We make brass instruments for orchestral players and music colleges. Our dealers ask for a full double French horn in F and B-flat, and we need a design for it.

1. Volume is 1,000 a year. It is a premium product: sound and key feel come before cost.
2. Three finger keys lower the pitch by two, one and three semitones on either side. A thumb key changes between the sides.
3. Both sides must tune to A = 440 Hz, with adjustment left both ways. Each finger key's note must be tunable by itself on each side.
4. A key may need up to 3 N at its tip and move up to 20 mm. It must return by itself and stop quietly.
5. Supply a mouthpiece, but accept players' own: horn shank, 1:20 taper on the diameter, 7.5 mm at the tip, entering 16 mm.
6. It must pack without tools into our case. The main well is 450 x 400 x 150 mm and a separate pocket is 350 x 350 x 150 mm.
7. Mass with mouthpiece: 2.8 kg at most.
8. It must take 30 N sideways at the bell rim, or 20 N sideways at the mouthpiece, without lasting bend.
9. Blowing pressure reaches 0.2 bar. Breath water and hand sweat are daily, and the player must be able to empty the water.
10. A repairer must be able to take out the valves with hand tools and no heat.
11. We have lathes, mills, grinders, presses, sheet cutting, tube bending, metal spinning, brazing, polishing and lacquering. Outside firms do casting, forging, plating, moulding, springs and heat treatment. We can't draw tapered tube or expand tube in dies.

**Design reasoning**

**What the brief comes down to**

The horn is two instruments sharing a mouthpiece and a bell. I take a 12 mm bore in 13 mm tube. The open air path is about 2.83 m in B-flat and 3.82 m in F, a ratio of 1.35. All of it must fold into a 450 x 400 x 150 mm well, and 2.8 kg leaves little metal to spare. The loads that size the frame are 30 N at the rim and 20 N at the mouthpiece.

**Two full sets of loops**

A compensating horn sends the F side through the B-flat loops and adds short extensions. It would save about 1.05 m of plain tube: 19.6 mm² x 1,053 mm x 8.5 g/cm³ is about 0.18 kg. But retuning a B-flat loop would then also move the F note, and the brief wants each note tunable by itself. I use separate loops, six valve slides in all, and accept the mass.

**Rotors on two levels**

Piston valves would need four rows of 13 mm tube plus a 13 mm stroke, about 65 mm of casing. A rotor does the same work in a 39 mm cone. Each finger rotor has two levels 18.5 mm apart, F above B-flat, with two scooped passages on each. A quarter turn sends the air through the loop. The change valve has six ports and moves inlet and outlet together.

The finger valves stand in a row at 33 mm pitch and the change valve stands aside. Slide legs are 18.5 mm apart. Between neighbouring valves the 14 mm outer tubes clear by only 0.5 mm, so a 15 mm band round one tube just reaches the next and ties them.

**Folding the tube into the case**

The third F loop is about 710 mm long. As a plain U it would stand some 355 mm beyond the valve row. With 129 mm of horn on the other side that makes about 485 mm, too long for the well. The first and third bows therefore double back in their own plane. A further coil behind the slides gives the F side its length. The tightest bends in drawn tube are about 17 mm in radius on 13 mm tube, so the tube is annealed and filled before bending. The elbows and crooks at the valves are tighter still, 8 to 9.25 mm, and are pressed as half shells and brazed.

**A seal that can be taken apart**

Rotor and casing are both C360 brass, so their fit holds as the horn warms. The cone tapers 1:50 and is lapped into its own casing with 0.05 mm of diametral play, which oil seals. Two journals with 0.02 mm of play keep it off the wall. The bearing plate's ground underside both sits on the casing's step and takes the thrust, so two ground lengths set the 0.03 mm end play. A screwed cap clamps the plate.

To strip a valve, the repairer unscrews the cap, frees the cord from its small screw, removes the M3 screw and stop arm, and taps the spindle. One corner of the drive square is cut off, so the arm goes back only one way.

**From key to quarter turn**

The finger arm pulls a cord 52.65 mm from its hinge. A 12 degree swing moves the cord 11.0 mm, and a quarter turn of the 13 mm hub with 0.8 mm cord takes 10.8 mm. A rigid link to a crank pin at 9.5 mm radius would need 13.4 mm. At the same arm length that takes a finger key from 13.8 mm of travel to about 16.8 mm, and it adds two metal joints that can click.

The return spring is 1.2 mm wire with about 4.2 turns at 8 mm mean diameter, or 184 N·mm per radian. Preloaded by 32 degrees, it gives a finger key 1.6 N at the 66 mm paddle tip, and 2.1 N fully pressed, before friction. The thumb key swings further, and the same preload would release 32 mJ into a bumper that takes about 27 mJ. It therefore has a spring of its own, whose free legs stand 7 degrees nearer to their fitted angle. Once fitted the two kinds look alike, so the thumb spring is marked with a dab of paint. It has 25 degrees of preload, which gives 1.2 N at rest, 1.9 N fully pressed and 26 mJ on release. Neoprene bumpers stand 1.5 mm proud of the stop plate to meet the arm.

**Tapers without a draw bench**

Leadpipe, first branch and bell tail widen as they curve, and we can't draw tapers. Each has a flat centre line, so it can be pressed as two half shells of C260 and brazed along the seams. The leadpipe's sheet is 0.5 mm thick, that of the other two 0.4 mm. The tail grows from 15 to 72 mm, mostly near the bell.

**A bell that comes off**

The rim is 305 mm across, so a fixed bell can't enter a 150 mm well. The flare unscrews on an M76 x 1 thread about 5 mm long. Plain pilots guide it on, and it tightens against a square shoulder. The flare is spun from 0.4 mm C260, with its edge rolled over a 2 mm wire.

**Holding mouthpiece and frame**

The mouthpiece rim stands 160 mm from the first brace, so 20 N gives 3,200 N·mm. The leadpipe alone, about 9.7 mm across there, would see about 100 MPa. An 11.5 x 0.7 mm nickel silver sleeve over its straight part brings that to about 53 MPa, even if the sleeve carries everything. Thirty-one turned braces tie the tubing together, with posts of 3.2 to 6 mm and feet milled to fit their tubes.

**Making 1,000 a year**

- Casings, rotors, knuckles, caps, bell rings and mouthpiece are turned from bar or thick tube. Passages and sockets are milled.
- Cylindrical branches are bent from drawn C260 of 13 x 0.4 mm, slide bows from 13 x 0.5 mm. This needs straight ends for the ferrules. The branches' bore is 12.2 mm, a step of 0.1 mm all round where they meet 12 mm.
- Slide legs are nickel silver, ground to 12.96 mm and lapped into 13.00 mm brass outer tubes. Grease seals them and holds them where they are set.
- Paddles, lever arms, stop plates and lever support are laser cut from nickel silver. The support's feet are then milled down by 1.5 mm, to keep their braze below the caps. Stop arms are milled.
- The mouthpiece is silver plated. The soldered body is lacquered, with its running faces left bare.

Screws, wave washers, nuts, the spring pin and the cord are bought in standard sizes.

**Hot joints first**

1. Silver braze the valve blocks with their knuckles, elbows and lever support. Then grind the bores and lap the rotors.
2. Soft solder the outer tubes, branches, first branch, tail, leadpipe and braces.
3. Polish and lacquer.
4. Fit rotors, plates, caps, stops and levers, and string the cords.
5. Grease the slides, screw on the flare and insert the mouthpiece.

Grinding after brazing removes the heat's distortion. Soft solder afterwards stays well below the brazing heat.

**Check against the brief**

Two changes called for below are not yet in the model: it still has the rotors, casings and bell rings at their full mass, and the thumb rod in plain 304.

1. Volume: the processes suit 1,000 a year. Cost: not costed. Sound and key feel: to be judged by players on a sample, which must show whether the shallow rotor passages and slack cords named below have to change.
2. Keys and sides: met in layout. The loops add an estimated 11.9, 5.9 and 18.6 per cent in F, and 12.5, 6.1 and 18.7 in B-flat. These are shares of the air path; equal temperament asks for 12.2, 5.9 and 18.9 of the sounding length, which is slightly longer. Intonation is to be tested.
3. Tuning: open notes and the first and second B-flat finger notes to be tested. I estimate B-flat 24 cents and F 12 cents sharp with the slides home. Pulling the main slide 13 mm and the B-flat slide 7 mm corrects both and leaves travel either way. Each finger key's note has its own slide on each side, but a slide can only lengthen its loop. In tune, the B-flat side sounds as 343 m/s / (2 x 58.27 Hz) = 2.943 m of tube, which asks for a first loop of 360 mm and a second of 175 mm. With a bow 5 mm longer the first would be about 363 mm with its slide home, too long to tune. As drawn it is 363 - 2 x 5 = 353 mm and can be drawn out to pitch, with 7 mm in hand. The second is about 172 mm and can be drawn to pitch, with only 3 mm in hand.
4. Keys: force to be tested. The springs ask for 2.1 N at most, which leaves 0.9 N for friction. Travel met, 13.8 mm for fingers and 16.7 mm for the thumb. Quiet stops are to be tested: a released spring gives up to 26 mJ on a finger key or the thumb key before friction, while a bumper takes an estimated 27 mJ. With 1 mJ in hand on an estimate, any of the four arms may still strike its stop plate, so the test must cover that, and every key's return, above all the thumb key's on the 1.2 N it has left at rest. If an arm strikes, the bumpers must be larger.
5. Mouthpiece: met, with a 1:20 receiver 8.3 mm wide at its mouth: a 7.5 mm tip enters (8.3 - 7.5) x 20 = 16 mm. A shank 0.02 mm off size seats 0.4 mm deeper or shallower.
6. Case: met. The body is about 340 x 370 x 130 mm, which leaves a strip 110 mm wide in the main well for the mouthpiece, 66 mm long and 24 mm across. The flare, 305 mm across and 130 mm high, goes into the 350 x 350 x 150 mm pocket.
7. Mass: **missed**, 2.98 kg, 0.18 kg over. The separate loops, leadpipe sleeve and braces all cost mass. The bent branches, first branch and tail are 0.4 mm thick, because 0.5 mm would add another 0.11 kg, but they dent more easily. The rest must come out of the rotors, casings and bell rings, which weigh 0.75 kg together, and has to be worked out before the load sums are redone.
8. Loads: to be tested. The sleeve sees 53 MPa at 20 N, and the bare leadpipe just past it up to about 73 MPa if the first brace acts as a plain pivot. Brazing can leave C260 so soft that it yields at about 75 MPa, so the finished leadpipe's hardness must be measured before release; if it is that soft, its sheet must be thicker. I estimate 100 MPa in a brace post at 30 N on the rim. The 0.4 mm flare, first branch and tail have no sum of their own, so the test must cover them too.
9. Leakage at 0.2 bar and resistance to breath water and sweat: to be tested. The rotors seal by oil alone. Water is emptied by drawing the slides.
10. Valve removal: met. The rotor, 22.95 mm at its widest, leaves through the 23.7 mm plate seat, and nothing soldered holds it.

Other weak spots remain. The rotor passages are 12 mm wide but only about 9 mm deep. The thumb rod is held at one end and sees an estimated 247 MPa if someone leans on the key with 30 N. Annealed 304 yields at about 205 MPa and would stay bent, so the rod must be of cold-drawn 304 with a yield certified above that stress. The cords go slightly slack in mid stroke.

design.py (build123d, millimetres) builds the pieces and their assembly, and ends with product, the parts list, where each made piece names the folder of its shop programs. Part 1 of 2:

FILE: design.py
"""Full double French horn in F and B-flat, with a screw bell.

The horn is laid out in its own frame: the origin on the second valve's axis at the F level, x along the valve row,
y along the valve slides, z toward the caps."""
from collections import defaultdict
from contextlib import contextmanager
from math import acos, asin, copysign, cos, degrees, hypot, pi, radians, sin, sqrt, tan

from build123d import *


X, Y, Z = Vector(1, 0, 0), Vector(0, 1, 0), Vector(0, 0, 1)
UP = (Align.CENTER, Align.CENTER, Align.MIN)
DOWN = (Align.CENTER, Align.CENTER, Align.MAX)

# Tubing
BORE, WALL, THIN_WALL = 12, 0.5, 0.4  # branches, first branch and bell tail are thinner, at the same outside diameter
TUBE = BORE + 2 * WALL
SOLDER, BUTT_GAP = 0.05, 0.15  # room for solder in a lap, and at a pressed half's end
LAP, BRAZE_LAP = 6, 3  # of a soft soldered and of a silver brazed joint
SLEEVE, SLEEVE_WALL, FERRULE = 14, 0.45, 2 * LAP  # ferrules and rings telescope over the tube
FERRULE_LINE, LINE_AT = (0.5, 0.08), 2  # a line turned near each end of a ferrule: width, depth
TAIL_FERRULE, BAND = (16, 0.4, 14), (15, 0.45, 3)  # diameter, wall, length
BANDS_Y = {1: 54, 3: 54, 2: 59}
OUTER = {"Long": 72, "Medium": 46, "Main": 38, "Short": 30}
SLIDE_PLAY, LEG_GAP = 0.04, 0.5  # a slide's legs are lapped in; it stops on its ferrules, before they bottom
ELBOW_R = 8  # elbows and crooks are pressed in halves
ELBOW_IN, ELBOW_OUT = ELBOW_R + BRAZE_LAP, ELBOW_R + LAP

# Valves
PITCH, LEVEL = 33, 18.5
LEG = 9.25  # half the distance between a valve slide's legs
PORT = PITCH / 2  # from a valve's axis to the mouth of a knuckle that is brazed on to the next
LONG_PORT = PORT - BRAZE_LAP + LAP  # and of one that takes a soldered tube
VALVES = {1: Vector(PITCH, 0), 2: Vector(0, 0), 3: Vector(-PITCH, 0), 4: Vector(69, -34)}
CASING, ROTOR, PLATE, ROTOR_TAPER = 26, 23, 23.7, 1 / 50  # the bore narrows toward the floor
TOP, SEAT, FLOOR, BOTTOM, BOSS_END = 16, 12, -27, -32.5, -37.5  # heights on the casing
CASING_TOP = TOP - 0.2  # the cap clears the casing's rim, and clamps the bearing plate on its step
BOSS, SPINDLE, JOURNAL, SQUARE = 10, 7, 5, 5
KEY_FLAT = 2.6  # one corner of the square is cut off, so that the stop arm goes on one way only
MARK, MARK_DEPTH = 1, 0.3  # notches on casing, bearing plate and journal, by which a valve is timed
ROTOR_PLAY, JOURNAL_PLAY, END_PLAY, PLATE_GRIP = 0.05, 0.02, 0.03, 0.01  # a film of oil seals the rotor
THRUST_D, THRUST = 11, 0.2  # the shoulders that bear at the rotor's ends
OIL_WELL = (8, 0.5)  # at the mouth of the spindle's bearing
WEB = 2.5  # from the rotor's axis to the bottom of a passage
PLATE_BOSS, PLATE_BOSS_H = 8, 2
PLATE_LEAD = (0.1, 0.4)  # a steep lead-in leaves the plate a land to seat on: width, height
CAP, CAP_SKIRT, CAP_TOP, CAP_EDGE, CAP_PITCH, DOME, DOME_H = 28, 3.5, 1.5, 1, 0.5, 11, 4
CAP_RELIEF, CAP_RECESS = (26.2, 1), (8.4, 2.2)
KNUCKLE_DRILL = 5  # the bore turns in a ball, which is bored from this hole
QUARTER = 90
# Ports as (angle, height): the way that the knuckle leads, or None for a straight stub. The change valve has three on each level
FINGER_PORTS = {(a, z): way for z in (0, -LEVEL) for a, way in ((45, Y), (135, Y), (225, -X), (315, X))}
THIRD_PORTS = {**FINGER_PORTS, (225, 0): None}
CHANGE_PORTS = {(135, 0): -X, (225, 0): None, (315, 0): X, (45, -LEVEL): None, (135, -LEVEL): -X, (225, -LEVEL): -Y}
FINGER_PASSAGES = [(a, z) for z in (0, -LEVEL) for a in (90, 270)]
CHANGE_PASSAGES = [(270, 0), (180, -LEVEL)]

# Stops
ARM_TOP, SHOULDER, LUG_END, SPINDLE_END, ARM_END = -32.8, -37.7, -42.5, -48.2, -48.5
ARM_HUB, ARM_RECESS, LUG, LUG_AT, LUG_FILLET = 13, 10.5, 5, 9.5, 3
SQUARE_HOLE = SQUARE + 0.1  # the main screw clamps the arm on the spindle's shoulder
MAIN_THREAD, LUG_THREAD, FLOOR_THREAD = 7, 5, 3.6  # depths of the M3 and M2 threads, all blind
STOP_T, STOP_BORE, STOP_CIRCLE, STOP_GAP = 2, 14, 10, 1.5  # the bumpers stand so far proud of the plate
STOP_SCREWS, STOP_HOLE = (145, 215), 2.2
BUMPER, BUMPER_H, BUMPER_SEAT = 5, 4, 4.4
BUMPER_AT = QUARTER / 2 + degrees(asin((LUG + BUMPER) / 2 / STOP_CIRCLE))

# Levers
HINGE_Y, HINGE_Z, SWING, THUMB_SWING = -30.5, 9.75, 12, 14.5
HINGE_ROD, THUMB_ROD = (3, 81.5), (4, 31)  # diameter, length; the thumb rod is held at one end only
ROD_COLLAR, ROD_HEAD, ROD_THREAD, ROD_PLAY = 1, 1.6, 8, 0.05
HUB, HUB_PITCH, HUB_PLAY, HUBS_FROM = 6, 23.5, 0.1, -44
HUB_SEAT = HUB + 2 * SOLDER
LEVER_T, EYE, ARM_W, ARM_SIDE = 3, 11, 4.5, 9.4
PADDLES = {1: 18, 2: -3, 3: -24}
PADDLE, PADDLE_W, NECK, NECK_W, TIP_AT, TIP_R, TIP_ANGLE = 66, 14, 10, 6, 48, 25, 6
CORD, CORD_HOLE, CORD_SINK, CORD_GRIP = 0.8, 1.2, 2, 0.6  # cord drive
CORD_Z = LUG_END - CORD / 2  # the cord runs level with the stop arm's screw
ARM_DROP = HINGE_Z - CORD_Z
ARM_BOW, ARM_REACH = 13, 40  # the arm bows out round the B-flat return pipe, and ends short of the F loop
ARM_LINE = [(0, 0, 0), (-ARM_BOW, -ARM_BOW, 0, 15), (-ARM_BOW, -35, 0, 20), (9, -ARM_DROP, 0, 12), (ARM_REACH, -ARM_DROP, 0)]  # at half stroke
ARM_HOLES = [(ARM_REACH, -ARM_DROP), (20.5, -ARM_DROP), (15.5, -ARM_DROP)]  # knot, guide, clamp screw
THUMB_PIVOT, THUMB_PADDLE_Z, THUMB_ARM_Z, THUMB_R, THUMB_ARC = Vector(32, -34), -51, -47, 47, (-30, 23)
THUMB_HOLES = [(THUMB_R * cos(radians(a)), THUMB_R * sin(radians(a))) for a in (22, -7, -14)]
BRACKET_Z, BRACKET_T, BRACKET_EYE, BRACKET_ARM, SPRING_PIN = -31, 4, 9, (-6, 1.5), (2, 12)
SUPPORT_T, BAR_Y, BAR_W, EAR_W, STEM_W, FOOT_W = 5, -23.5, 4, 4, 5, 6
FOOT_STEP = (10, 1.5)  # keeps the feet's braze below the caps and their threads: width, depth
WIRE, COIL_R, COIL_PITCH, COIL_TURNS, COIL_AT, PRELOAD = 1.2, 4, 1.35, 4, 14.3, 32
SPRING_ANGLES, SPRING_LEGS, SPRING_HOOK_R = (32, 98), (9, 8.3, 9), 2.4
THUMB_PRELOAD = 25  # the thumb spring is wound for less; springs are drawn as fitted, where both kinds are alike
PIN_AT = Vector(COIL_R + (WIRE + SPRING_PIN[0]) / 2, 2 - SPRING_LEGS[0]).rotate(Axis.Z, SPRING_ANGLES[0])
PIN_AT = Vector(PIN_AT.Y, PIN_AT.X)

# Planes of the hoop, of the leadpipe behind it, and of the first branch, which rises inside it
HOOP = Pos(0, 0, -40) * Rot(-6, 0, 0)
BACK = HOOP * Pos(0, 0, -22)
JOINT, JOINT_WAY = Vector(129, 123), Vector(2, -3)
RISE = HOOP * Location(JOINT, JOINT_WAY, -2.5) * Pos(-JOINT)


def on(frame, x, y, z=0):
    """A point of another frame, in the horn's."""
    return tuple((frame * Pos(x, y, z)).position)


# Centre lines, as a tube bender lists them: start, corners (x, y, z, radius), end.
# A radius of 0 runs that bend on from the one before. Short straights in the bows are there for the clamp
F_BOW_1 = [(-LEG, 0, 0), (-LEG, 82, 0, 21), (47, 115, 0, 28), (70, 56, 0, 0), (LEG, 33, 0, 20), (LEG, 0, 0)]
F_BOW_3 = [(LEG, 0, 0), (LEG, 81, 0, 40), (-59, 78, 0, 0), (-96, -4, 0, 82), (-81, -64, 0, 22), (-6, -80, 0, 0),
           (-60, 50, 0, 23), (-20, 69, 0, 0), (-LEG, 26, 0, 18), (-LEG, 0, 0)]
B_BOW_1 = [(-LEG, 0, 0), (-LEG, 74, 0, 17), (28, 73, 0, 0), (22, 36, 0, 17), (LEG, 12, 0, 17), (LEG, 0, 0)]
B_BOW_3 = [(LEG, 0, 0), (LEG, 83, 0, 27), (-71, 75, 0, 0), (-72, -13, 0, 17), (-35, -13, 0, 0), (-46, 63, 0, 17),
           (-LEG, 63, 0, 0), (-LEG, 0, 0)]
F_SPAN, F_BOW_R, B_SPAN, MAIN_SPAN = 60, 20, 34, 44


def u_bow(span, r=None):
    x, r = span / 2, r or span / 2
    return [(-x, 0, 0), (-x, LAP + r, 0, r), (x, LAP + r, 0, r), (x, 0, 0)]


F_TUNING_BOW, B_TUNING_BOW, MAIN_BOW, CROOK = u_bow(F_SPAN, F_BOW_R), u_bow(B_SPAN), u_bow(MAIN_SPAN), u_bow(2 * LEG)
ELBOW_LINE = [(ELBOW_IN, 0, 0), (0, 0, 0, ELBOW_R), (0, ELBOW_OUT, 0)]

# Sizes: first diameter, even growth, growth toward the end
MAIN_X, MAIN_Y, LEAD_END = 85, 55, 10
LEADPIPE = [(165, -86, 0), (14, -125, 0, 150), (-59, -96, 0, 0), (-126, -17, 0, 36), (-12, MAIN_Y, 0, 50), (LEAD_END, MAIN_Y, 0)]
FIRST_BRANCH = [(-30, -64, 0), (-84, -64, 0, 44), (-122, 29, 0, 0), (-75, 130, 0, 0), (38, 206, 0, 0),
                (*(JOINT - JOINT_WAY * 6), 0), tuple(JOINT)]
TAIL = [tuple(JOINT), (*(JOINT + JOINT_WAY * 14), 120), (145, -49, 0, 0), (19, -135, 0, 0), (-100, -83, 0, 0), (-145, 46, 0, 0), (-66, 212, 0)]
PLAIN, LEAD_SIZE, FIRST_SIZE, TAIL_SIZE = (TUBE, 0, 0), (9, 4, 0), (TUBE, 2, 0), (15, 14, 43)
TAPER_POWER, TAPER_STEPS = 7, 8

# Branches
CX, CY, _ = VALVES[4]
STUB = LONG_PORT * cos(pi / 4)
LOOP_Y, LOOP_Z, REAR_X, REAR_Y, REAR_Z = 27, -35.5, 50, 78, -44
LOOP_END, TURN_R, TURN_X, TURN_Y, TURN_DROP = (LEG - PITCH, LOOP_Y, LOOP_Z), 17, 27, 60, 8
DIVE = Vector(CX + LONG_PORT - ELBOW_OUT, CY - LEG + F_SPAN)
DIVE_FROM = Vector(DIVE.X, LOOP_Y, LOOP_Z - 2 * TURN_DROP)
DIVE_WAY = (DIVE_FROM - DIVE).normalized()
HOOP_FROM, HOOP_WAY = Vector(CX - LEG, CY - PORT - ELBOW_IN, -LEVEL), Vector(0.8, 0, -0.6)
HOOP_JOINT, HOOP_JOINT_WAY = Vector(127, 93, REAR_Z), Vector(-7, 26)
INLET_FROM, INLET_TO = (CX - PORT - ELBOW_IN, CY + LEG), on(BACK, MAIN_X, MAIN_Y - MAIN_SPAN)
B_LEG_X = PITCH + PORT + ELBOW_IN + B_SPAN
F_LOOP = [(-PITCH - STUB, -STUB, 0), (-PITCH - 106, -106, 0, 17), (-80, 11, -13, 21), (-42, LOOP_Y, LOOP_Z, 21), LOOP_END]
# One turn behind the slides makes the F side a fourth lower than the B-flat side
F_COIL = [LOOP_END, (TURN_X, LOOP_Y, LOOP_Z, TURN_R), (TURN_X, TURN_Y, LOOP_Z - TURN_DROP, 0), (-TURN_X, TURN_Y, LOOP_Z - TURN_DROP, TURN_R),
          (-TURN_X, LOOP_Y, DIVE_FROM.Z, 0), (*DIVE_FROM, 21), tuple(DIVE + DIVE_WAY * ELBOW_IN)]
F_FEED = [(PITCH + LONG_PORT, -LEG, 0), (105, -LEG, 0, 31), (122, 25, -33, 21), (108, REAR_Y, REAR_Z, 21), (REAR_X, REAR_Y, REAR_Z)]
F_HOOP = [tuple(HOOP_FROM + HOOP_WAY * ELBOW_OUT), (*(HOOP_FROM + HOOP_WAY * (REAR_Z + LEVEL) / HOOP_WAY.Z), 25), (122, -16, REAR_Z, 120),
          (*(HOOP_JOINT - HOOP_JOINT_WAY * 2), 0), tuple(HOOP_JOINT)]
F_BEND = [tuple(HOOP_JOINT), (*(HOOP_JOINT + HOOP_JOINT_WAY), 50), (92, REAR_Y + F_SPAN, REAR_Z, 0), (REAR_X, REAR_Y + F_SPAN, REAR_Z)]
B_FEED = [(CX + STUB, CY + STUB, -LEVEL), (B_LEG_X, CY + B_LEG_X - CX, -LEVEL, 17), (B_LEG_X, ELBOW_OUT - LEG, -LEVEL)]
B_RETURN = [(-PITCH - PORT, -3 * LEG, -LEVEL), (-5, -3 * LEG, -LEVEL, 40), (38, CY + LEG, 0, 25), (CX - LONG_PORT, CY + LEG, 0)]
INLET = [(*INLET_FROM, -LEVEL - ELBOW_OUT), (*INLET_FROM, INLET_TO[2], 17), (71, *INLET_TO[1:], 17), INLET_TO]
OUTLET = [(CX - STUB, CY - STUB, 0), (CX - 27, CY - 27, 0, 26), (*on(RISE, -4, FIRST_BRANCH[0][1]), 40), on(RISE, *FIRST_BRANCH[0])]

RING, RING_BAND, RING_BEAD, RING_THREAD, RING_PITCH = 83, 80.5, 1, 76, 1
SPIGOT_BORE, RING_BORE, NOSE_BORE, RING_SPIGOT = 67, 69, 70, 5
COLLAR, THREAD_FROM, THREAD_TO, RING_NOSE, RING_FLANGE, RING_END = 2.5, 4, 9, 10.5, 11, 15  # along the axis, from the tail's end
PILOT_PLAY = 0.1  # a plain nose and a plain mouth guide the rings before their threads meet
FLARE_T, FLARE_AT, RIM_WIRE, BEAD_TURN = 0.4, 10.8, 2, 290
FLARE = [(NOSE_BORE / 2, 0, 0), (37, 0, 0, 1), (55, 51, 0, 190), (97, 101, 0, 0), (150.8, 121, 0)]  # the middle of the sheet
BEAD_R = (RIM_WIRE + FLARE_T) / 2 + SOLDER

# Mouthpiece and receiver, outlines as (radius, height); the shank has the 1:20 taper of horn mouthpieces
SHANK_TIP, SHANK_TAPER, SHANK, SHANK_IN, SHANK_GRIP, THROAT = 7.5, 1 / 20, 36, 16, 0.005, 4.7  # the shank wedges in its taper
MOUTHPIECE = [(5.4, 36.8), (5.4, 38), (5.2, 39), (7.5, 50), (9.5, 57), (10.5, 58), (10.5, 59.5), (10, 60), (12, 62), (12, 66)]
CUP = [(8.75, 66), (6.8, 58), (3.9, 50.5), (THROAT / 2, 46)]
BACKBORE = [(THROAT / 2, 40), (2.55, 39.9), (2.55, 22), (3.3, 0)]
RIM_R, CUP_EDGE = 2, 1
RECEIVER, RECEIVER_SPIGOT, RECEIVER_BAND, RECEIVER_BORE = 27, 17, (12.5, 3), 7.4
LEAD_BUSH = (10, 0.4, 9)  # centres the leadpipe in its sleeve, where it meets the receiver: diameter, wall, length
LEAD_SLEEVE = (11.5, 0.7, 121)  # stiffens the leadpipe where it stands free: diameter, wall, length

# Small fittings
BRACE_RING, PULL_RING = (12, 1.5, 4), (20, 1.5, 2)  # diameter, wall, width
PULL_RING_Y, RING_FOOT, RING_FOOT_T = 18, 10, 0.5
HOOK_AT, HOOK_BASE, HOOK_R, HOOK_TIP, HOOK_W, HOOK_T = 0.513, 20, 10, 11, 6, 2  # HOOK_AT: share of the tail's length


def straight(start, way, length, d=SLEEVE, frame=Location()):
    return frame, [tuple(start), tuple(Vector(start) + way * length)], (d, 0, 0)


# The tubes that braces stand on, as (frame, centre line, size)
SLIDE_Y, F_SLIDE_X, LEAD_WAY = LONG_PORT - LAP, CX + LONG_PORT - LAP, (Vector(LEADPIPE[1][:3]) - Vector(LEADPIPE[0])).normalized()
F_BRACE_X = F_SLIDE_X + OUTER["Short"] + LAP
TUBES = {"tail": (HOOP, TAIL, TAIL_SIZE), "first": (RISE, FIRST_BRANCH, FIRST_SIZE), "lead": (BACK, LEADPIPE, LEAD_SIZE),
         **{name: (Location(), rows, PLAIN) for name, rows in dict(hoop=F_HOOP, bend=F_BEND, coil=F_COIL, feed=F_FEED).items()},
         "sleeve": straight(Vector(LEADPIPE[0]) - LEAD_WAY * RECEIVER_SPIGOT, LEAD_WAY, LEAD_SLEEVE[2], LEAD_SLEEVE[0], BACK),
         "main": straight((LEAD_END, MAIN_Y, 0), X, MAIN_X - LEAD_END, TUBE, BACK),
         **{f"main {k}": straight((MAIN_X - LAP, MAIN_Y - k * MAIN_SPAN, 0), X, OUTER["Main"], frame=BACK) for k in (0, 1)},
         **{f"B{n} {k}": straight((VALVES[n].X + x, SLIDE_Y, -LEVEL), Y, OUTER["Medium"]) for n in (1, 2, 3) for k, x in enumerate((-LEG, LEG))},
         "F tuning": straight((F_SLIDE_X, DIVE.Y, 0), X, OUTER["Short"]),
         "B tuning": straight((B_LEG_X, ELBOW_R - LEG, -LEVEL), Y, OUTER["Short"]),
         "F ferrule": straight((F_BRACE_X - LAP, DIVE.Y, 0), X, FERRULE),
         "ring": straight((F_BRACE_X, DIVE.Y - F_SPAN / 2, -BRACE_RING[2] / 2), Z, BRACE_RING[2], BRACE_RING[0])}
# Braces, as (post, foot, then for each end its tube and a share of that tube's length)
BRACE_FOOT_T, SADDLE_GAP, BRACE_Y = 0.8, 0.1, 51
BRACES = {"Short": (3.2, 6, "B3 0", 0.5, "B3 1", 0.5), "Medium": (3.2, 5, "F ferrule", 0.5, "ring", 0.5),
          "Main": (4, 8, "main 0", 0.75, "main 1", 0.75), "Cross": (4, 8, "B tuning", 0.6, "F tuning", 0.4),
          "Loop": (4, 8, "B2 0", 0.293, "coil", 0.052), "Coil": (4, 8, "B1 1", 0.293, "coil", 0.767),
          "Valve": (6, 11, "B3 0", 0.7, "first", 0.33), "Bend": (4, 8, "bend", 0.55, "first", 0.919),
          "Hoop": (5, 9, "hoop", 0.09, "tail", 0.3), "Tail": (5, 10, "first", 0.085, "tail", 0.569),
          "Bell": (6, 11, "first", 0.575, "tail", 0.935), "Mouthpipe": (5, 9, "tail", 0.332, "sleeve", 0.83),
          "Leadpipe": (4, 8, "tail", 0.443, "lead", 0.356), "Back": (4, 8, "tail", 0.604, "lead", 0.602),
          "Long": (3.2, 8, "feed", 0.94, "main", 0.698)}

POSE = Pos(0, 0, 95) * Rot(0, 0, -47) * Rot(21.8, -2, 0)


def bends(rows):
    """Each bend of a centre line: where it starts and ends, and the ways in and out."""
    points = [Vector(row[:3]) for row in rows]
    at = points[0]
    for row, before, corner, after in zip(rows[1:], points, points[1:], points[2:]):
        way_in, way_out = (corner - before).normalized(), (after - corner).normalized()
        reach = row[3] * tan(acos(way_in.dot(way_out)) / 2) or (corner - at).length
        at = corner + way_out * reach
        yield corner - way_in * reach, at, way_in, way_out


def course(rows):
    """A centre line of straights and arcs."""
    at, edges = Vector(rows[0]), []
    for start, end, way, _ in bends(rows):
        if (start - at).length > 1e-4:
            edges.append(Edge.make_line(at, start))
        edges.append(Edge.make_tangent_arc(start, way, end))
        at = end
    return Wire([*edges, Edge.make_line(at, rows[-1])])


def mouth(rows, frame=Location()):
    """The plane across the end of a centre line, its z pointing out."""
    return Plane(frame * Plane(rows[-1], z_dir=Vector(rows[-1]) - Vector(rows[-2][:3])).location)


def across(line, t):
    """The plane across a flat centre line, its y pointing up."""
    return Plane(line @ t, x_dir=Z.cross(line % t), z_dir=line % t)


def diameter(size, t):
    return size[0] + size[1] * t + size[2] * t ** TAPER_POWER


def half_ring(r, wall=WALL):
    with BuildSketch() as section:
        Circle(r)
        Circle(r - wall, mode=Mode.SUBTRACT)
        split(bisect_by=Plane.XZ, keep=Keep.BOTTOM)
    return section.face()


def thin_half_ring(r):
    return half_ring(r, THIN_WALL)


def bent_tube(rows, origin=(0, 0, 0), wall=WALL):
    line = Pos(-Vector(origin)) * course(rows)
    with BuildPart() as part:
        with BuildSketch(Plane(line @ 0, z_dir=line % 0)):
            Circle(TUBE / 2)
            Circle(TUBE / 2 - wall, mode=Mode.SUBTRACT)
        sweep(path=line)
    return part.part


def bent_branch(rows):
    """A thinner tube, about its first end."""
    return bent_tube(rows, rows[0], THIN_WALL)

def swept(rows, size=PLAIN, section=half_ring, short=BUTT_GAP):
    """A section that grows along a flat centre line: half a tube, pressed from sheet."""
    first, last = (tuple(end.offset(-short).origin) for end in (mouth(rows[::-1]), mouth(rows)))
    line, count = course([first, *rows[1:-1], last]), TAPER_STEPS if size[2] else 1
    sections = [across(line, k / count) * section(diameter(size, k / count) / 2) for k in range(count + 1)]
    with BuildPart() as part:
        sweep(sections if size[1] else sections[0], path=line, multisection=bool(size[1]))
    return part.part


def tube(d, wall, length):
    with BuildPart() as part:
        with BuildSketch():
            Circle(d / 2)
            Circle(d / 2 - wall, mode=Mode.SUBTRACT)
        extrude(amount=length)
    return part.part


def turned(outline, *rounds):
    """A piece turned about z from its (radius, height) outline; rounds are (corner, radius)."""
    with BuildPart() as part:
        with BuildSketch(Plane.XZ) as section:
            Polygon(*outline, align=None)
            for corner, r in rounds:
                fillet(section.vertices().sort_by_distance(corner)[0], r)
        revolve(axis=Axis.Z)
    return part.part


def port_plane(angle, z):
    return Plane((0, 0, z), x_dir=Z, z_dir=X.rotate(Axis.Z, angle))


def knuckle_plane(angle, z, way):
    """At the middle of a knuckle's ball, its z leading out."""
    out = X.rotate(Axis.Z, angle)
    side = (out - way * out.dot(way)).normalized()
    return Plane((way + side) * LEG + Z * z, side, way)


def notch(angle, z, start, end):
    """A timing mark along a radius of a face."""
    with BuildSketch(Plane.XY.offset(z).rotated((0, 0, angle))) as mark:
        SlotCenterPoint(((start + end) / 2, 0), (end, 0), MARK)
    return mark.sketch.face()


# Valves
def bore_r(z):
    return (ROTOR - (SEAT - z) * ROTOR_TAPER) / 2

def casing_bore():
    """Plate seat, cone, floor and spindle bearing."""
    well, low = OIL_WELL[0] / 2, FLOOR - OIL_WELL[1]
    return [(PLATE / 2, CASING_TOP), (PLATE / 2, SEAT), (bore_r(SEAT), SEAT), (bore_r(FLOOR), FLOOR), (well, FLOOR), (well, low),
            (SPINDLE / 2, low), (SPINDLE / 2, BOSS_END)]


def casing(ports, facing):
    """The knuckles are let through the wall, each in a socket of its own shape"""
    blank = turned([*casing_bore(), (BOSS / 2, BOSS_END), (BOSS / 2, BOTTOM), (CASING / 2, BOTTOM), (CASING / 2, CASING_TOP)])
    r = SLEEVE / 2 + SOLDER
    with BuildPart() as socket:
        Cylinder(r, CASING, align=UP)
        Sphere(r, arc_size2=0, align=DOWN)
    with BuildPart() as part:
        add(blank)
        for port, way in ports.items():
            if way is None:
                with Locations(port_plane(*port)):
                    Cylinder(TUBE / 2 + SOLDER, CASING, align=UP, mode=Mode.SUBTRACT)
            else:
                add(knuckle_plane(*port, way) * socket.part, mode=Mode.SUBTRACT)
        with Locations(*[Rot(0, 0, facing + a) * Pos(STOP_CIRCLE, 0, BOTTOM) for a in STOP_SCREWS]):
            Cylinder(1, FLOOR_THREAD, align=UP, mode=Mode.SUBTRACT)  # M2
            Cylinder(0.8, FLOOR_THREAD + 0.6, align=UP, mode=Mode.SUBTRACT)
        with Locations(port_plane(facing + QUARTER, CASING_TOP)):
            Cylinder(MARK / 2, CASING, align=UP, mode=Mode.SUBTRACT)
    return part.part


def make_finger_casing():
    return casing(FINGER_PORTS, 0)


def make_third_casing():
    return casing(THIRD_PORTS, 0)


def make_change_casing():
    return casing(CHANGE_PORTS, 180)


def rotor_outline():
    spindle, journal = (SPINDLE - JOURNAL_PLAY) / 2, (JOURNAL - JOURNAL_PLAY) / 2
    low, high = FLOOR + END_PLAY / 2, SEAT - END_PLAY / 2
    cone = [(bore_r(z) - ROTOR_PLAY / 2, z) for z in (low + THRUST, high - THRUST)]
    return [(spindle, SPINDLE_END), (spindle, low), (THRUST_D / 2, low), (THRUST_D / 2, low + THRUST), *cone,
            (THRUST_D / 2, high - THRUST), (THRUST_D / 2, high), (journal, high), (journal, TOP + PLATE_BOSS_H)]


def keyed_square(side, angle):
    """The drive's section, its cut corner toward that angle."""
    with BuildSketch() as section:
        Rectangle(side, side, rotation=angle + 45)
        with Locations(Rot(0, 0, angle) * Pos(KEY_FLAT + (side - SQUARE) / 2, 0)):
            Rectangle(side, side, align=(Align.MIN, Align.CENTER), mode=Mode.SUBTRACT)
    return section.face()


JOURNAL_MARK, PLATE_MARKS = (1, JOURNAL / 2 + 1), [(PLATE_BOSS_H, JOURNAL / 2 - 1, PLATE_BOSS / 2 + 1), (0, PLATE / 2 - 2, PLATE / 2 + 1)]


def rotor(passages, facing):
    """A slight cone, which is lapped into its own casing. At each stop one of the journal's marks meets the bearing plate's."""
    end = TOP + PLATE_BOSS_H
    blank, drive = turned([(0, SPINDLE_END), *rotor_outline(), (0, end)]), keyed_square(SQUARE, facing + QUARTER / 2)
    marks = [notch(facing + k * QUARTER, end, *JOURNAL_MARK) for k in (1, 2)]
    with BuildPart() as part:
        add(blank)
        for angle, z in passages:
            out = X.rotate(Axis.Z, angle)
            with BuildSketch(Plane(out * (WEB + BORE) + Z * z, x_dir=out, z_dir=out.cross(Z))):
                SlotCenterToCenter(BORE, BORE)
            extrude(amount=ROTOR, both=True, mode=Mode.SUBTRACT)
        with BuildSketch(Plane.XY.offset(SPINDLE_END)):
            Circle(SPINDLE)
            add(drive, mode=Mode.SUBTRACT)
        extrude(amount=SHOULDER - SPINDLE_END, mode=Mode.SUBTRACT)
        with Locations((0, 0, SPINDLE_END)):
            Cylinder(1.5, MAIN_THREAD, align=UP, mode=Mode.SUBTRACT)  # M3
            Cylinder(1.25, MAIN_THREAD + 1.5, align=UP, mode=Mode.SUBTRACT)
        for mark in marks:
            extrude(mark, MARK_DEPTH, dir=-Z, mode=Mode.SUBTRACT)
    return part.part


def make_finger_rotor():
    return rotor(FINGER_PASSAGES, 0)


def make_change_rotor():
    return rotor(CHANGE_PASSAGES, 180)


def make_bearing_plate():
    marks = [notch(QUARTER, *mark) for mark in PLATE_MARKS]
    with BuildPart() as part:
        Cylinder((PLATE + PLATE_GRIP) / 2, TOP - SEAT, align=DOWN)
        under = part.faces().sort_by(Axis.Z)[0]
        chamfer(under.edge(), *PLATE_LEAD, reference=under)
        Cylinder(PLATE_BOSS / 2, PLATE_BOSS_H, align=UP)
        Hole(JOURNAL / 2)
        for mark in marks:
            extrude(mark, MARK_DEPTH, dir=-Z, mode=Mode.SUBTRACT)
    return part.part


def make_cap():
    with BuildPart() as part:
        with BuildSketch(Plane.XZ) as section:
            with BuildLine():
                Polyline((DOME / 2, CAP_TOP), (CAP / 2, CAP_TOP), (CAP / 2, -CAP_SKIRT), (0, -CAP_SKIRT), (0, CAP_TOP + DOME_H))
                TangentArc((0, CAP_TOP + DOME_H), (DOME / 2, CAP_TOP), tangent=(1, 0))
            make_face()
            fillet(section.vertices().sort_by_distance((CAP / 2, CAP_TOP))[0], CAP_EDGE)
        revolve(axis=Axis.Z)
        Cylinder(CASING / 2, CAP_SKIRT, align=DOWN, mode=Mode.SUBTRACT)  # M26 x 0.5
        Cylinder(CAP_RELIEF[0] / 2, CAP_RELIEF[1], align=DOWN, mode=Mode.SUBTRACT)
        Cylinder(CAP_RECESS[0] / 2, CAP_RECESS[1], align=UP, mode=Mode.SUBTRACT)
    return part.part


KNUCKLE_FLOOR = (KNUCKLE_DRILL / 2, -sqrt(BORE ** 2 - KNUCKLE_DRILL ** 2) / 2)
KNUCKLE_POINT = KNUCKLE_FLOOR[1] - KNUCKLE_DRILL / 2 / tan(radians(59))


def knuckle(port):
    end, shoulder = port - LEG, PORT - BRAZE_LAP - LEG
    with BuildPart() as part:
        with BuildSketch(Plane.XZ):
            with BuildLine():
                Polyline((SLEEVE / 2, 0), (SLEEVE / 2, shoulder), (TUBE / 2, shoulder), (TUBE / 2, end), (BORE / 2, end), (BORE / 2, 0))
                TangentArc((BORE / 2, 0), KNUCKLE_FLOOR, tangent=(0, -1))
                Polyline(KNUCKLE_FLOOR, (0, KNUCKLE_POINT), (0, -SLEEVE / 2))
                CenterArc((0, 0), SLEEVE / 2, -90, 90)
            make_face()
        revolve(axis=Axis.Z)
        with Locations((-LEG, 0, -LEG)):
            Cylinder(ROTOR / 2, CASING, rotation=(90, 0, 0), mode=Mode.SUBTRACT)
    return part.part


def make_knuckle():
    return knuckle(PORT)


def make_long_knuckle():
    return knuckle(LONG_PORT)


def make_port_stub():
    with BuildPart() as part:
        Cylinder(TUBE / 2, LONG_PORT - BORE / 2, align=UP)
        Hole(BORE / 2)
        with Locations((0, 0, LONG_PORT)):
            Cylinder(ROTOR / 2, CASING, rotation=(90, 0, 0), mode=Mode.SUBTRACT)
    return part.part


def stop_arm_outline():
    with BuildSketch() as outline:
        Circle(ARM_HUB / 2)
        with Locations((LUG_AT / 2, 0)):
            SlotCenterToCenter(LUG_AT, LUG)
        fillet(outline.vertices().filter_by_position(Axis.X, LUG / 2, ARM_HUB / 2 - 0.1), LUG_FILLET)
    return outline.face()


def make_stop_arm():
    outline, drive = stop_arm_outline(), keyed_square(SQUARE_HOLE, 0)
    with BuildPart() as part:
        extrude(outline, ARM_TOP - LUG_END, dir=-Z)
        Cylinder(ARM_HUB / 2, ARM_TOP - ARM_END, align=DOWN)
        Cylinder(ARM_RECESS / 2, ARM_TOP - SHOULDER, align=DOWN, mode=Mode.SUBTRACT)
        extrude(drive, ARM_TOP - ARM_END, dir=-Z, mode=Mode.SUBTRACT)
        with Locations((LUG_AT, 0, LUG_END - ARM_TOP)):
            Cylinder(1, LUG_THREAD, align=UP, mode=Mode.SUBTRACT)  # M2
            Cylinder(0.8, LUG_THREAD + 1.2, align=UP, mode=Mode.SUBTRACT)
    return part.part


def make_stop_plate():
    apex = -(LUG / 2 + STOP_GAP) / sin(pi / 4)
    with BuildPart() as part:
        with BuildSketch():
            Circle(CASING / 2)
            Circle(STOP_BORE / 2, mode=Mode.SUBTRACT)
            Polygon((apex, 0), (apex + CASING, -CASING), (apex + CASING, CASING), align=None, mode=Mode.SUBTRACT)
            with PolarLocations(STOP_CIRCLE, 2, -BUMPER_AT, 4 * BUMPER_AT):
                Circle(BUMPER_SEAT / 2, mode=Mode.SUBTRACT)
            with Locations(*[Rot(0, 0, a) * Pos(STOP_CIRCLE, 0) for a in STOP_SCREWS]):
                Circle(STOP_HOLE / 2, mode=Mode.SUBTRACT)
        extrude(amount=STOP_T)
    return part.part


def make_bumper():
    with BuildPart() as part:
        Cylinder(BUMPER / 2, BUMPER_H, align=UP)
    return part.part


# Levers
def hub(pivot):
    return tube(HUB, (HUB - pivot[0] - ROD_PLAY) / 2, HUB_PITCH - HUB_PLAY)


def make_finger_hub():
    return hub(HINGE_ROD)


def make_thumb_hub():
    return hub(THUMB_ROD)


def paddle_plan(root):
    """The paddle seen from above, its neck running back to y = root."""
    with BuildSketch() as plan:
        with BuildLine():
            wide = Vector(PADDLE_W / 2, PADDLE_W / 2 - PADDLE)
            Polyline((0, root), (NECK_W / 2, root), (NECK_W / 2, -NECK))
            TangentArc((NECK_W / 2, -NECK), wide, tangent=(0, -1))
            RadiusArc(wide, (0, -PADDLE), PADDLE_W / 2)
            mirror(about=Plane.YZ)
        make_face()
    return plan.face()


def make_paddle():
    r, plan = (HUB_SEAT + LEVER_T) / 2, paddle_plan(HUB)
    with BuildPart() as part:
        with BuildSketch(Plane.YZ):
            with BuildLine():
                CenterArc((0, 0), r, -90, 180)
                Line((0, r), (-TIP_AT, r))
                tip = JernArc((-TIP_AT, r), (-1, 0), TIP_R + LEVER_T / 2, -TIP_ANGLE)
                Line(tip @ 1, tip @ 1 + (tip % 1) * (PADDLE - TIP_AT))
            trace(line_width=LEVER_T)
        extrude(amount=PADDLE_W, both=True)
        extrude(plan, 2 * HUB, both=True, mode=Mode.INTERSECT)
    return part.part


def cord_arm(line, holes):
    strip = Face(line.offset_2d(ARM_W / 2))
    with BuildPart() as part:
        with BuildSketch():
            add(strip)
            Circle(EYE / 2)
            Circle(HUB_SEAT / 2, mode=Mode.SUBTRACT)
            with Locations(holes[2]):
                Circle(1, mode=Mode.SUBTRACT)  # M2
        extrude(amount=LEVER_T)
        with Locations(*[(*hole, LEVER_T) for hole in holes[:2]]):
            CounterSinkHole(CORD_HOLE / 2, CORD_SINK / 2, counter_sink_angle=90)
    return part.part


def make_finger_arm():
    return cord_arm(course(ARM_LINE), ARM_HOLES)


def make_thumb_arm():
    with BuildLine() as line:
        arc = CenterArc((0, 0), THUMB_R, THUMB_ARC[0], THUMB_ARC[1] - THUMB_ARC[0])
        Line((0, 0), arc @ 0)
        fillet(line.vertices().sort_by_distance(arc @ 0)[0], EYE / 2)
    return cord_arm(line.wire(), THUMB_HOLES)


EARS = (HUBS_FROM - EAR_W / 2 - HUB_PLAY / 2, HUBS_FROM + 3 * HUB_PITCH + EAR_W / 2 + HUB_PLAY / 2)


def support_outline():
    with BuildSketch() as outline:
        with Locations((sum(EARS) / 2, BAR_Y + BAR_W / 2)):
            Rectangle(EARS[1] - EARS[0] + EAR_W, BAR_W)
        with Locations(*[(x, BAR_Y) for x in EARS]):
            Rectangle(EAR_W, BAR_Y - HINGE_Y + EAR_W, align=(Align.CENTER, Align.MAX))
        with GridLocations(PITCH, 0, 2, 1):
            Rectangle(STEM_W, -BAR_Y, align=(Align.CENTER, Align.MAX))
            Rectangle(PITCH / 2, FOOT_W)
        with GridLocations(PITCH, 0, 3, 1):
            Circle(CASING / 2 + SOLDER, mode=Mode.SUBTRACT)
    return outline.face()


def make_lever_support():
    outline = support_outline()
    with BuildPart() as part:
        extrude(outline, SUPPORT_T / 2, both=True)
        with Locations((0, 0, SUPPORT_T / 2)):
            Box(2 * PITCH, *FOOT_STEP, align=DOWN, mode=Mode.SUBTRACT)
        for x, d in zip(EARS, (HINGE_ROD[0] + ROD_PLAY, HINGE_ROD[0])):  # reamed, and M3
            with Locations((x, HINGE_Y)):
                Cylinder(d / 2, EAR_W, rotation=(0, 90, 0), mode=Mode.SUBTRACT)
    return part.part


def make_thumb_bracket():
    valve = VALVES[4] - THUMB_PIVOT
    with BuildPart() as part:
        with BuildSketch():
            Circle(BRACKET_EYE / 2)
            SlotCenterPoint(PIN_AT / 2, PIN_AT, 3 * SPRING_PIN[0])
            with Locations((0, BRACKET_ARM[0])):
                Rectangle(valve.X, BRACKET_ARM[1] - BRACKET_ARM[0], align=Align.MIN)
            with Locations(valve):
                Circle(CASING / 2 + SOLDER, mode=Mode.SUBTRACT)
            Circle(THUMB_ROD[0] / 2, mode=Mode.SUBTRACT)  # M4
            with Locations(PIN_AT):
                Circle((SPRING_PIN[0] + SOLDER) / 2, mode=Mode.SUBTRACT)
        extrude(amount=BRACKET_T)
    return part.part


def rod(d, length):
    with BuildPart() as part:
        Cylinder(d / 2, length, align=UP)
        Cylinder(d / 2 + ROD_COLLAR, ROD_HEAD, align=DOWN)
        with Locations((0, 0, -ROD_HEAD)):
            Box(2 * d, 1, ROD_HEAD / 2, align=UP, mode=Mode.SUBTRACT)
    return part.part


def make_hinge_rod():
    return rod(*HINGE_ROD)


def make_thumb_rod():
    return rod(*THUMB_ROD)


SPRING_WIND = 360 * COIL_TURNS + SPRING_ANGLES[1] - SPRING_ANGLES[0]


def spring_points():
    """From the tip of the fixed leg, round the coil on the x axis, to the tip of the hook under the paddle."""
    def coil(wind):
        return Vector(wind / 360 * COIL_PITCH, COIL_R, 0).rotate(Axis.X, SPRING_ANGLES[0] + wind)
    way_in, way_out = (Z.rotate(Axis.X, a) for a in SPRING_ANGLES)
    knee = coil(SPRING_WIND) + way_out * SPRING_LEGS[1]
    hook = [knee + (way_out * sin(a) + X * (1 - cos(a))) * SPRING_HOOK_R for a in (pi / 6, pi / 3, pi / 2)]
    steps = [k / 5 for k in range(1, 6)]
    return [*(coil(0) - way_in * SPRING_LEGS[0] * t for t in steps[::-1]), *(coil(SPRING_WIND * k / 50) for k in range(51)),
            *(coil(SPRING_WIND) + way_out * SPRING_LEGS[1] * t for t in steps), *hook, *(hook[-1] + X * SPRING_LEGS[2] * t for t in steps)]


def make_lever_spring():
    line = Edge.make_spline(spring_points())
    with BuildPart() as part:
        with BuildSketch(Plane(line @ 0, z_dir=line % 0)):
            Circle(WIRE / 2)
        sweep(path=line)
    return part.part


def make_thumb_spring():
    """Wound for THUMB_PRELOAD, and drawn as fitted."""
    return make_lever_spring()


# Slides
def outer_tube(size):
    with BuildPart() as part:
        Cylinder(SLEEVE / 2, OUTER[size], align=UP)
        Hole(TUBE / 2)
        Cylinder(TUBE / 2 + SOLDER, LAP, align=UP, mode=Mode.SUBTRACT)
    return part.part


def leg(size):
    return tube(TUBE - SLIDE_PLAY, WALL - SLIDE_PLAY / 2, OUTER[size] - LEG_GAP)


def ferrule(d, wall, length):
    (width, depth), blank = FERRULE_LINE, tube(d, wall, length)
    with BuildPart() as part:
        add(blank)
        with BuildSketch(Plane.XZ):
            with Locations((d / 2, LINE_AT), (d / 2, length - LINE_AT)):
                Rectangle(2 * depth, width)
        revolve(axis=Axis.Z, mode=Mode.SUBTRACT)
    return part.part


def make_long_outer_tube(): return outer_tube("Long")
def make_medium_outer_tube(): return outer_tube("Medium")
def make_main_outer_tube(): return outer_tube("Main")
def make_short_outer_tube(): return outer_tube("Short")
def make_long_leg(): return leg("Long")
def make_medium_leg(): return leg("Medium")
def make_main_leg(): return leg("Main")
def make_short_leg(): return leg("Short")
def make_ferrule(): return ferrule(SLEEVE, SLEEVE_WALL, FERRULE)
def make_joint_ring(): return tube(SLEEVE, SLEEVE_WALL, 2 * BRAZE_LAP)
def make_tail_ferrule(): return ferrule(*TAIL_FERRULE)
def make_band(): return tube(*BAND)
def make_first_f_bow(): return bent_tube(F_BOW_1)
def make_third_f_bow(): return bent_tube(F_BOW_3)
def make_first_b_bow(): return bent_tube(B_BOW_1)
def make_third_b_bow(): return bent_tube(B_BOW_3)
def make_f_tuning_bow(): return bent_tube(F_TUNING_BOW)
def make_b_tuning_bow(): return bent_tube(B_TUNING_BOW)
def make_main_bow(): return bent_tube(MAIN_BOW)
def make_crook_half(): return swept(CROOK)
def make_elbow_front(): return swept(ELBOW_LINE)
def make_elbow_back(): return mirror(make_elbow_front(), Plane.XY)


# Branches, each about its first end
def make_f_loop(): return bent_branch(F_LOOP)
def make_f_coil(): return bent_branch(F_COIL)
def make_f_feed_pipe(): return bent_branch(F_FEED)

def make_f_hoop(): return bent_branch(F_HOOP)
def make_f_bend(): return bent_branch(F_BEND)
def make_b_feed_pipe(): return bent_branch(B_FEED)
def make_b_return_pipe(): return bent_branch(B_RETURN)
def make_inlet_pipe(): return bent_branch(INLET)
def make_outlet_pipe(): return bent_branch(OUTLET)
def make_main_pipe(): return tube(TUBE, WALL, MAIN_X - LEAD_END)

# Tapered tubes, about the middle of the hoop
def make_leadpipe_front(): return swept(LEADPIPE, LEAD_SIZE)
def make_leadpipe_back(): return mirror(make_leadpipe_front(), Plane.XY)
def make_leadpipe_sleeve(): return tube(*LEAD_SLEEVE)
def make_leadpipe_bush(): return tube(*LEAD_BUSH)
def make_first_branch_front(): return swept(FIRST_BRANCH, FIRST_SIZE, thin_half_ring)
def make_first_branch_back(): return mirror(make_first_branch_front(), Plane.XY)
def make_bell_tail_front(): return swept(TAIL, TAIL_SIZE, thin_half_ring)
def make_bell_tail_back(): return mirror(make_bell_tail_front(), Plane.XY)


# Bell
def male_ring_outline():
    """The spigot in the tail, the collar, the thread with its relief and chamfer, and the plain nose."""
    seat = [diameter(TAIL_SIZE, 1 - s / course(TAIL).length) / 2 - THIN_WALL - SOLDER for s in (RING_SPIGOT, 0)]
    thread, nose = RING_THREAD / 2, (RING_THREAD - RING_PITCH) / 2 - PILOT_PLAY
    return [(seat[0], -RING_SPIGOT), (seat[1], 0), (RING / 2, 0), (RING / 2, COLLAR), (thread - RING_PITCH, COLLAR),
            (thread - RING_PITCH, THREAD_FROM), (thread, THREAD_FROM), (thread, THREAD_TO - thread + nose), (nose, THREAD_TO),
            (nose, RING_NOSE - 0.3), (nose - 0.3, RING_NOSE)]


def make_male_ring():
    outline = male_ring_outline()
    return turned([(SPIGOT_BORE / 2, -RING_SPIGOT), *outline, (NOSE_BORE / 2, RING_NOSE), (RING_BORE / 2, 0)],
                  *[(corner, RING_BEAD) for corner in outline[2:4]])


def female_ring_bore():
    """The plain mouth, the thread, its relief, and the cone that takes the flare."""
    slope = (FLARE[2][0] - FLARE[1][0]) / FLARE[2][1]
    seat = [(FLARE[1][0] + (z - FLARE_AT) * slope + FLARE_T / 2 * hypot(1, slope) + SOLDER, z) for z in (RING_FLANGE, RING_END)]
    thread = RING_THREAD / 2
    return [(thread + PILOT_PLAY, COLLAR), (thread + PILOT_PLAY, THREAD_FROM), (thread, THREAD_FROM), (thread, THREAD_TO),
            (thread + 0.2, THREAD_TO), (thread + 0.2, RING_FLANGE), *seat]


def make_female_ring():
    bead = [(RING / 2, RING_END), (RING / 2, RING_END - COLLAR)]
    return turned([*female_ring_bore(), *bead, (RING_BAND / 2, RING_END - COLLAR), (RING_BAND / 2, COLLAR)], *[(corner, RING_BEAD) for corner in bead])


def flare(rolled):
    """The flare with its rim rolled over the wire, or as it comes off the mandrel."""
    line = course(FLARE)
    with BuildPart() as part:
        with BuildSketch(Plane.XZ):
            with BuildLine():
                add(line)
                if rolled:
                    JernArc(line @ 1, line % 1, BEAD_R, -BEAD_TURN)
                else:
                    Line(line @ 1, line @ 1 + (line % 1) * BEAD_R * radians(BEAD_TURN))
            trace(line_width=FLARE_T)
        revolve(axis=Axis.Z)
    return part.part


def make_bell_flare():
    return flare(rolled=True)


RIM = Vector(FLARE[-1]) - Z.cross(mouth(FLARE).z_dir) * BEAD_R  # radius and height of the rim wire


def make_rim_wire():
    with BuildPart() as part:
        Torus(RIM.X, RIM_WIRE / 2)
    return part.part


# Mouthpiece and fittings
def shank_r(z):
    return (SHANK_TIP + z * SHANK_TAPER) / 2


def make_mouthpiece():
    return turned([(shank_r(0), 0), (shank_r(SHANK), SHANK), *MOUTHPIECE, *CUP, *BACKBORE], (MOUTHPIECE[-1], RIM_R), (CUP[0], CUP_EDGE))


def receiver_outlines():
    """Outside and bore, both from the leadpipe's end to the mouth."""
    (band, wide), r, tip = RECEIVER_BAND, LEAD_SLEEVE[0] / 2, RECEIVER - SHANK_IN
    spigot = r - LEAD_SLEEVE[1] - SOLDER
    outside = [(spigot, 0), (spigot, RECEIVER_SPIGOT), (r, RECEIVER_SPIGOT), (r, RECEIVER - wide - 1),
               (band / 2, RECEIVER - wide), (band / 2, RECEIVER)]
    small, taper_end = RECEIVER_BORE / 2, tip + (RECEIVER_BORE + SHANK_GRIP - SHANK_TIP) / SHANK_TAPER
    return outside, [(small, 0), (small, taper_end), (shank_r(SHANK_IN) - SHANK_GRIP / 2, RECEIVER)]


def make_receiver():
    outside, bore = receiver_outlines()
    return turned([*outside, *bore[::-1]])


def station(name, t, along=0):
    """A tube's middle, its way and its radius, so far along from a share of its length."""
    frame, rows, size = TUBES[name]
    line = frame * course(rows)
    if len(rows) == 2:
        return line @ t + line % t * along, line % t, size[0] / 2
    t += along / line.length
    return line @ t, line % t, diameter(size, t) / 2


def brace_plane(name):
    """In the middle of the first tube, x along it, z toward the second."""
    (start, way, _), (end, _, _) = station(*BRACES[name][2:4]), station(*BRACES[name][4:])
    up = (end - start).normalized()
    return Plane(start, way - up * way.dot(up), up)


def saddles(name, steps=range(-12, 13, 4)):
    """For each end of a brace, the sections of its tube: (plane with x toward the brace, radius)."""
    local = brace_plane(name).location.inverse()
    for end, up in ((BRACES[name][2:4], Z), (BRACES[name][4:], -Z)):
        planes = [(Plane(local * Plane(at, z_dir=way).location), r) for at, way, r in (station(*end, s) for s in steps)]
        yield [(Plane(p.origin, up - p.z_dir * up.dot(p.z_dir), p.z_dir), r + SADDLE_GAP) for p, r in planes]


def brace_parts(name):
    """The two tubes, the distance between their middles, and the heights of the post's ends."""
    ends = list(saddles(name))
    tubes = [Solid.make_loft([Wire.make_circle(r, Plane(plane.origin, -plane.x_dir, plane.z_dir)) for plane, r in sections]) for sections in ends]
    length = ends[1][len(ends[1]) // 2][0].origin.Z
    low, high = ((Solid.make_cylinder(BRACES[name][1] / 2, length) & tube).bounding_box() for tube in tubes)
    return tubes, length, round(low.max.Z + BRACE_FOOT_T, 1), round(high.min.Z - BRACE_FOOT_T, 1)


def brace(name):
    (post, foot), (tubes, length, low, high) = BRACES[name][:2], brace_parts(name)
    spool = turned([(0, 0), (foot / 2, 0), (foot / 2, low), (post / 2, low), (post / 2, high), (foot / 2, high), (foot / 2, length), (0, length)])
    with BuildPart() as part:
        add(spool)
        add(tubes, mode=Mode.SUBTRACT)
    return part.part


def make_short_brace(): return brace("Short")
def make_medium_brace(): return brace("Medium")
def make_main_brace(): return brace("Main")
def make_cross_brace(): return brace("Cross")
def make_loop_brace(): return brace("Loop")
def make_coil_brace(): return brace("Coil")
def make_valve_brace(): return brace("Valve")
def make_bend_brace(): return brace("Bend")
def make_hoop_brace(): return brace("Hoop")
def make_tail_brace(): return brace("Tail")
def make_bell_brace(): return brace("Bell")
def make_mouthpipe_brace(): return brace("Mouthpipe")
def make_leadpipe_brace(): return brace("Leadpipe")
def make_back_brace(): return brace("Back")
def make_long_brace(): return brace("Long")
def make_brace_ring(): return tube(*BRACE_RING)


def pull_ring(bow_r=None):
    """A ring on a foot, which lies along a straight tube at y = 0, or on the crown of a crook."""
    d, wall, width = PULL_RING
    with BuildPart() as part:
        with BuildSketch():
            Rectangle(RING_FOOT, d / 2, align=(Align.CENTER, Align.MIN))
            if bow_r:
                Rectangle(RING_FOOT, wall, align=(Align.CENTER, Align.MAX))
                with Locations((0, -bow_r)):
                    Circle(bow_r, mode=Mode.SUBTRACT)
            with Locations((0, RING_FOOT_T + d / 2)):
                Circle(d / 2)
                Circle(d / 2 - wall, mode=Mode.SUBTRACT)
        extrude(amount=width / 2, both=True)
    return part.part


CROWN = LEG + TUBE / 2 + SOLDER
def make_pull_ring(): return pull_ring()
def make_crook_ring(): return pull_ring(CROWN)


def make_finger_hook():
    with BuildPart() as part:
        with BuildSketch(Plane.XZ):
            with BuildLine():
                base = Line((HOOK_BASE, HOOK_T / 2), (0, HOOK_T / 2))
                bow = JernArc(base @ 1, (-1, 0), HOOK_R, -180)
                PolarLine(bow @ 1, HOOK_TIP, 0)
            trace(line_width=HOOK_T)
        extrude(amount=HOOK_W / 2, both=True)
        fillet(part.edges().filter_by(Axis.Z).filter_by_position(Axis.X, HOOK_TIP - 1, HOOK_BASE + 1), HOOK_W / 3)
    return part.part


# Bought parts
def pan_screw(d, length, head, high):
    with BuildPart() as part:
        Cylinder(head / 2, high, align=UP)
        fillet(part.edges().filter_by(GeomType.CIRCLE).sort_by(Axis.Z)[-1], high / 2)
        Cylinder(d / 2, length, align=DOWN)
    return part.part


def nut(d, across_flats, high, dome=False):
    with BuildPart() as part:
        with BuildSketch():
            RegularPolygon(across_flats / 2, 6, major_radius=False)
        extrude(amount=high)
        if dome:
            Cylinder(2.6, 6, align=UP)
            fillet(part.edges().filter_by(GeomType.CIRCLE).sort_by(Axis.Z)[-1], 2.4)
        Cylinder(d / 2, 3.6, align=UP, mode=Mode.SUBTRACT)
    return part.part


def make_main_screw(): return pan_screw(3, 6, 5.6, 2.4)
def make_plate_screw(): return pan_screw(2, 5, 4, 1.6)
def make_small_screw(): return pan_screw(2, 4, 4, 1.6)
def make_clamp_screw(): return pan_screw(2, 3, 4, 1.6)
def make_washer(): return tube(7, 1.9, 0.5)  # a wave washer that locks the main screw, drawn pressed flat
def make_cap_nut(): return nut(3, 5.5, 2.4, dome=True)
def make_lock_nut(): return nut(4, 7, 3.2)
def make_spring_pin(): return Cylinder(SPRING_PIN[0] / 2, SPRING_PIN[1], align=UP)


# Assembly: each call places a copy, lists its joins and adds its step to the order
places, bodies = defaultdict(list), defaultdict(list, body=[])
joins, joints, stops, couples, springs, cables, benches = [], [], [], [], [], [], [[]]


def point(p):
    return list((POSE * Pos(p)).position)


def direction(v):
    return list((Rot(POSE.orientation) * Pos(v)).position)


def step(what, moves, **more):
    """moves: the straight moves that lead from its place out of the horn."""
    moves = [moves] if isinstance(moves, Vector) else moves
    benches[-1].append({"put": [what], **({"path": [direction(m) for m in moves]} if moves else {}), **more})


def put(piece, at, moves=(), *onto, how="solder", body=None, **more):
    places[piece].append(POSE * (at.location if isinstance(at, Plane) else at))
    copy = f"{piece}-{len(places[piece])}"
    joins.extend([copy, other, how] for other in onto)
    if body:
        bodies[body].append(copy)
    step(copy, moves, **more)
    return copy


@contextmanager
def group(name, moves=(), **more):
    """What is put inside is built aside, and then put in as one."""
    benches.append([])
    yield
    steps = benches.pop()
    benches[-1].append({"group": name, "steps": steps})
    step("@" + name, moves, **more)


def copies(piece, shape):
    return [at * shape for at in places[piece]]


def sleeve(piece, end, lap=LAP, out=40):
    """A ring, ferrule or outer tube soldered over an open end, which is (plane, copies); gives the end that it makes."""
    plane, owners = end
    return plane, [put(piece, plane.offset(-lap), plane.z_dir * out, *owners)]


def outer(size, end):
    return sleeve(f"{size} outer tube", end, out=200)


def branch(piece, rows, end, *moves):
    """A bent branch, soldered into the ring or ferrule on an end."""
    return mouth(rows), [put(piece, Pos(rows[0]), moves or end[0].z_dir * 150, *end[1])]


def halves(front, back, at, other=None, body=None):
    """Two pressed halves, brazed by torch with spelter along their seams, and burnished."""
    first = put(back, other or at, body=body)
    return [first, put(front, at, Plane(at).z_dir * 60 if isinstance(at, Location) else at.z_dir * 60, first, body=body)]


def crook(at, body=None):
    return halves("Crook half", "Crook half", at, Plane(at.origin, -at.x_dir, -at.z_dir), body)


def solder(these, those):
    joins.extend([a, b, "solder"] for a in these for b in those)


def joint_ring(end):
    return sleeve("Joint ring", end, BRAZE_LAP)
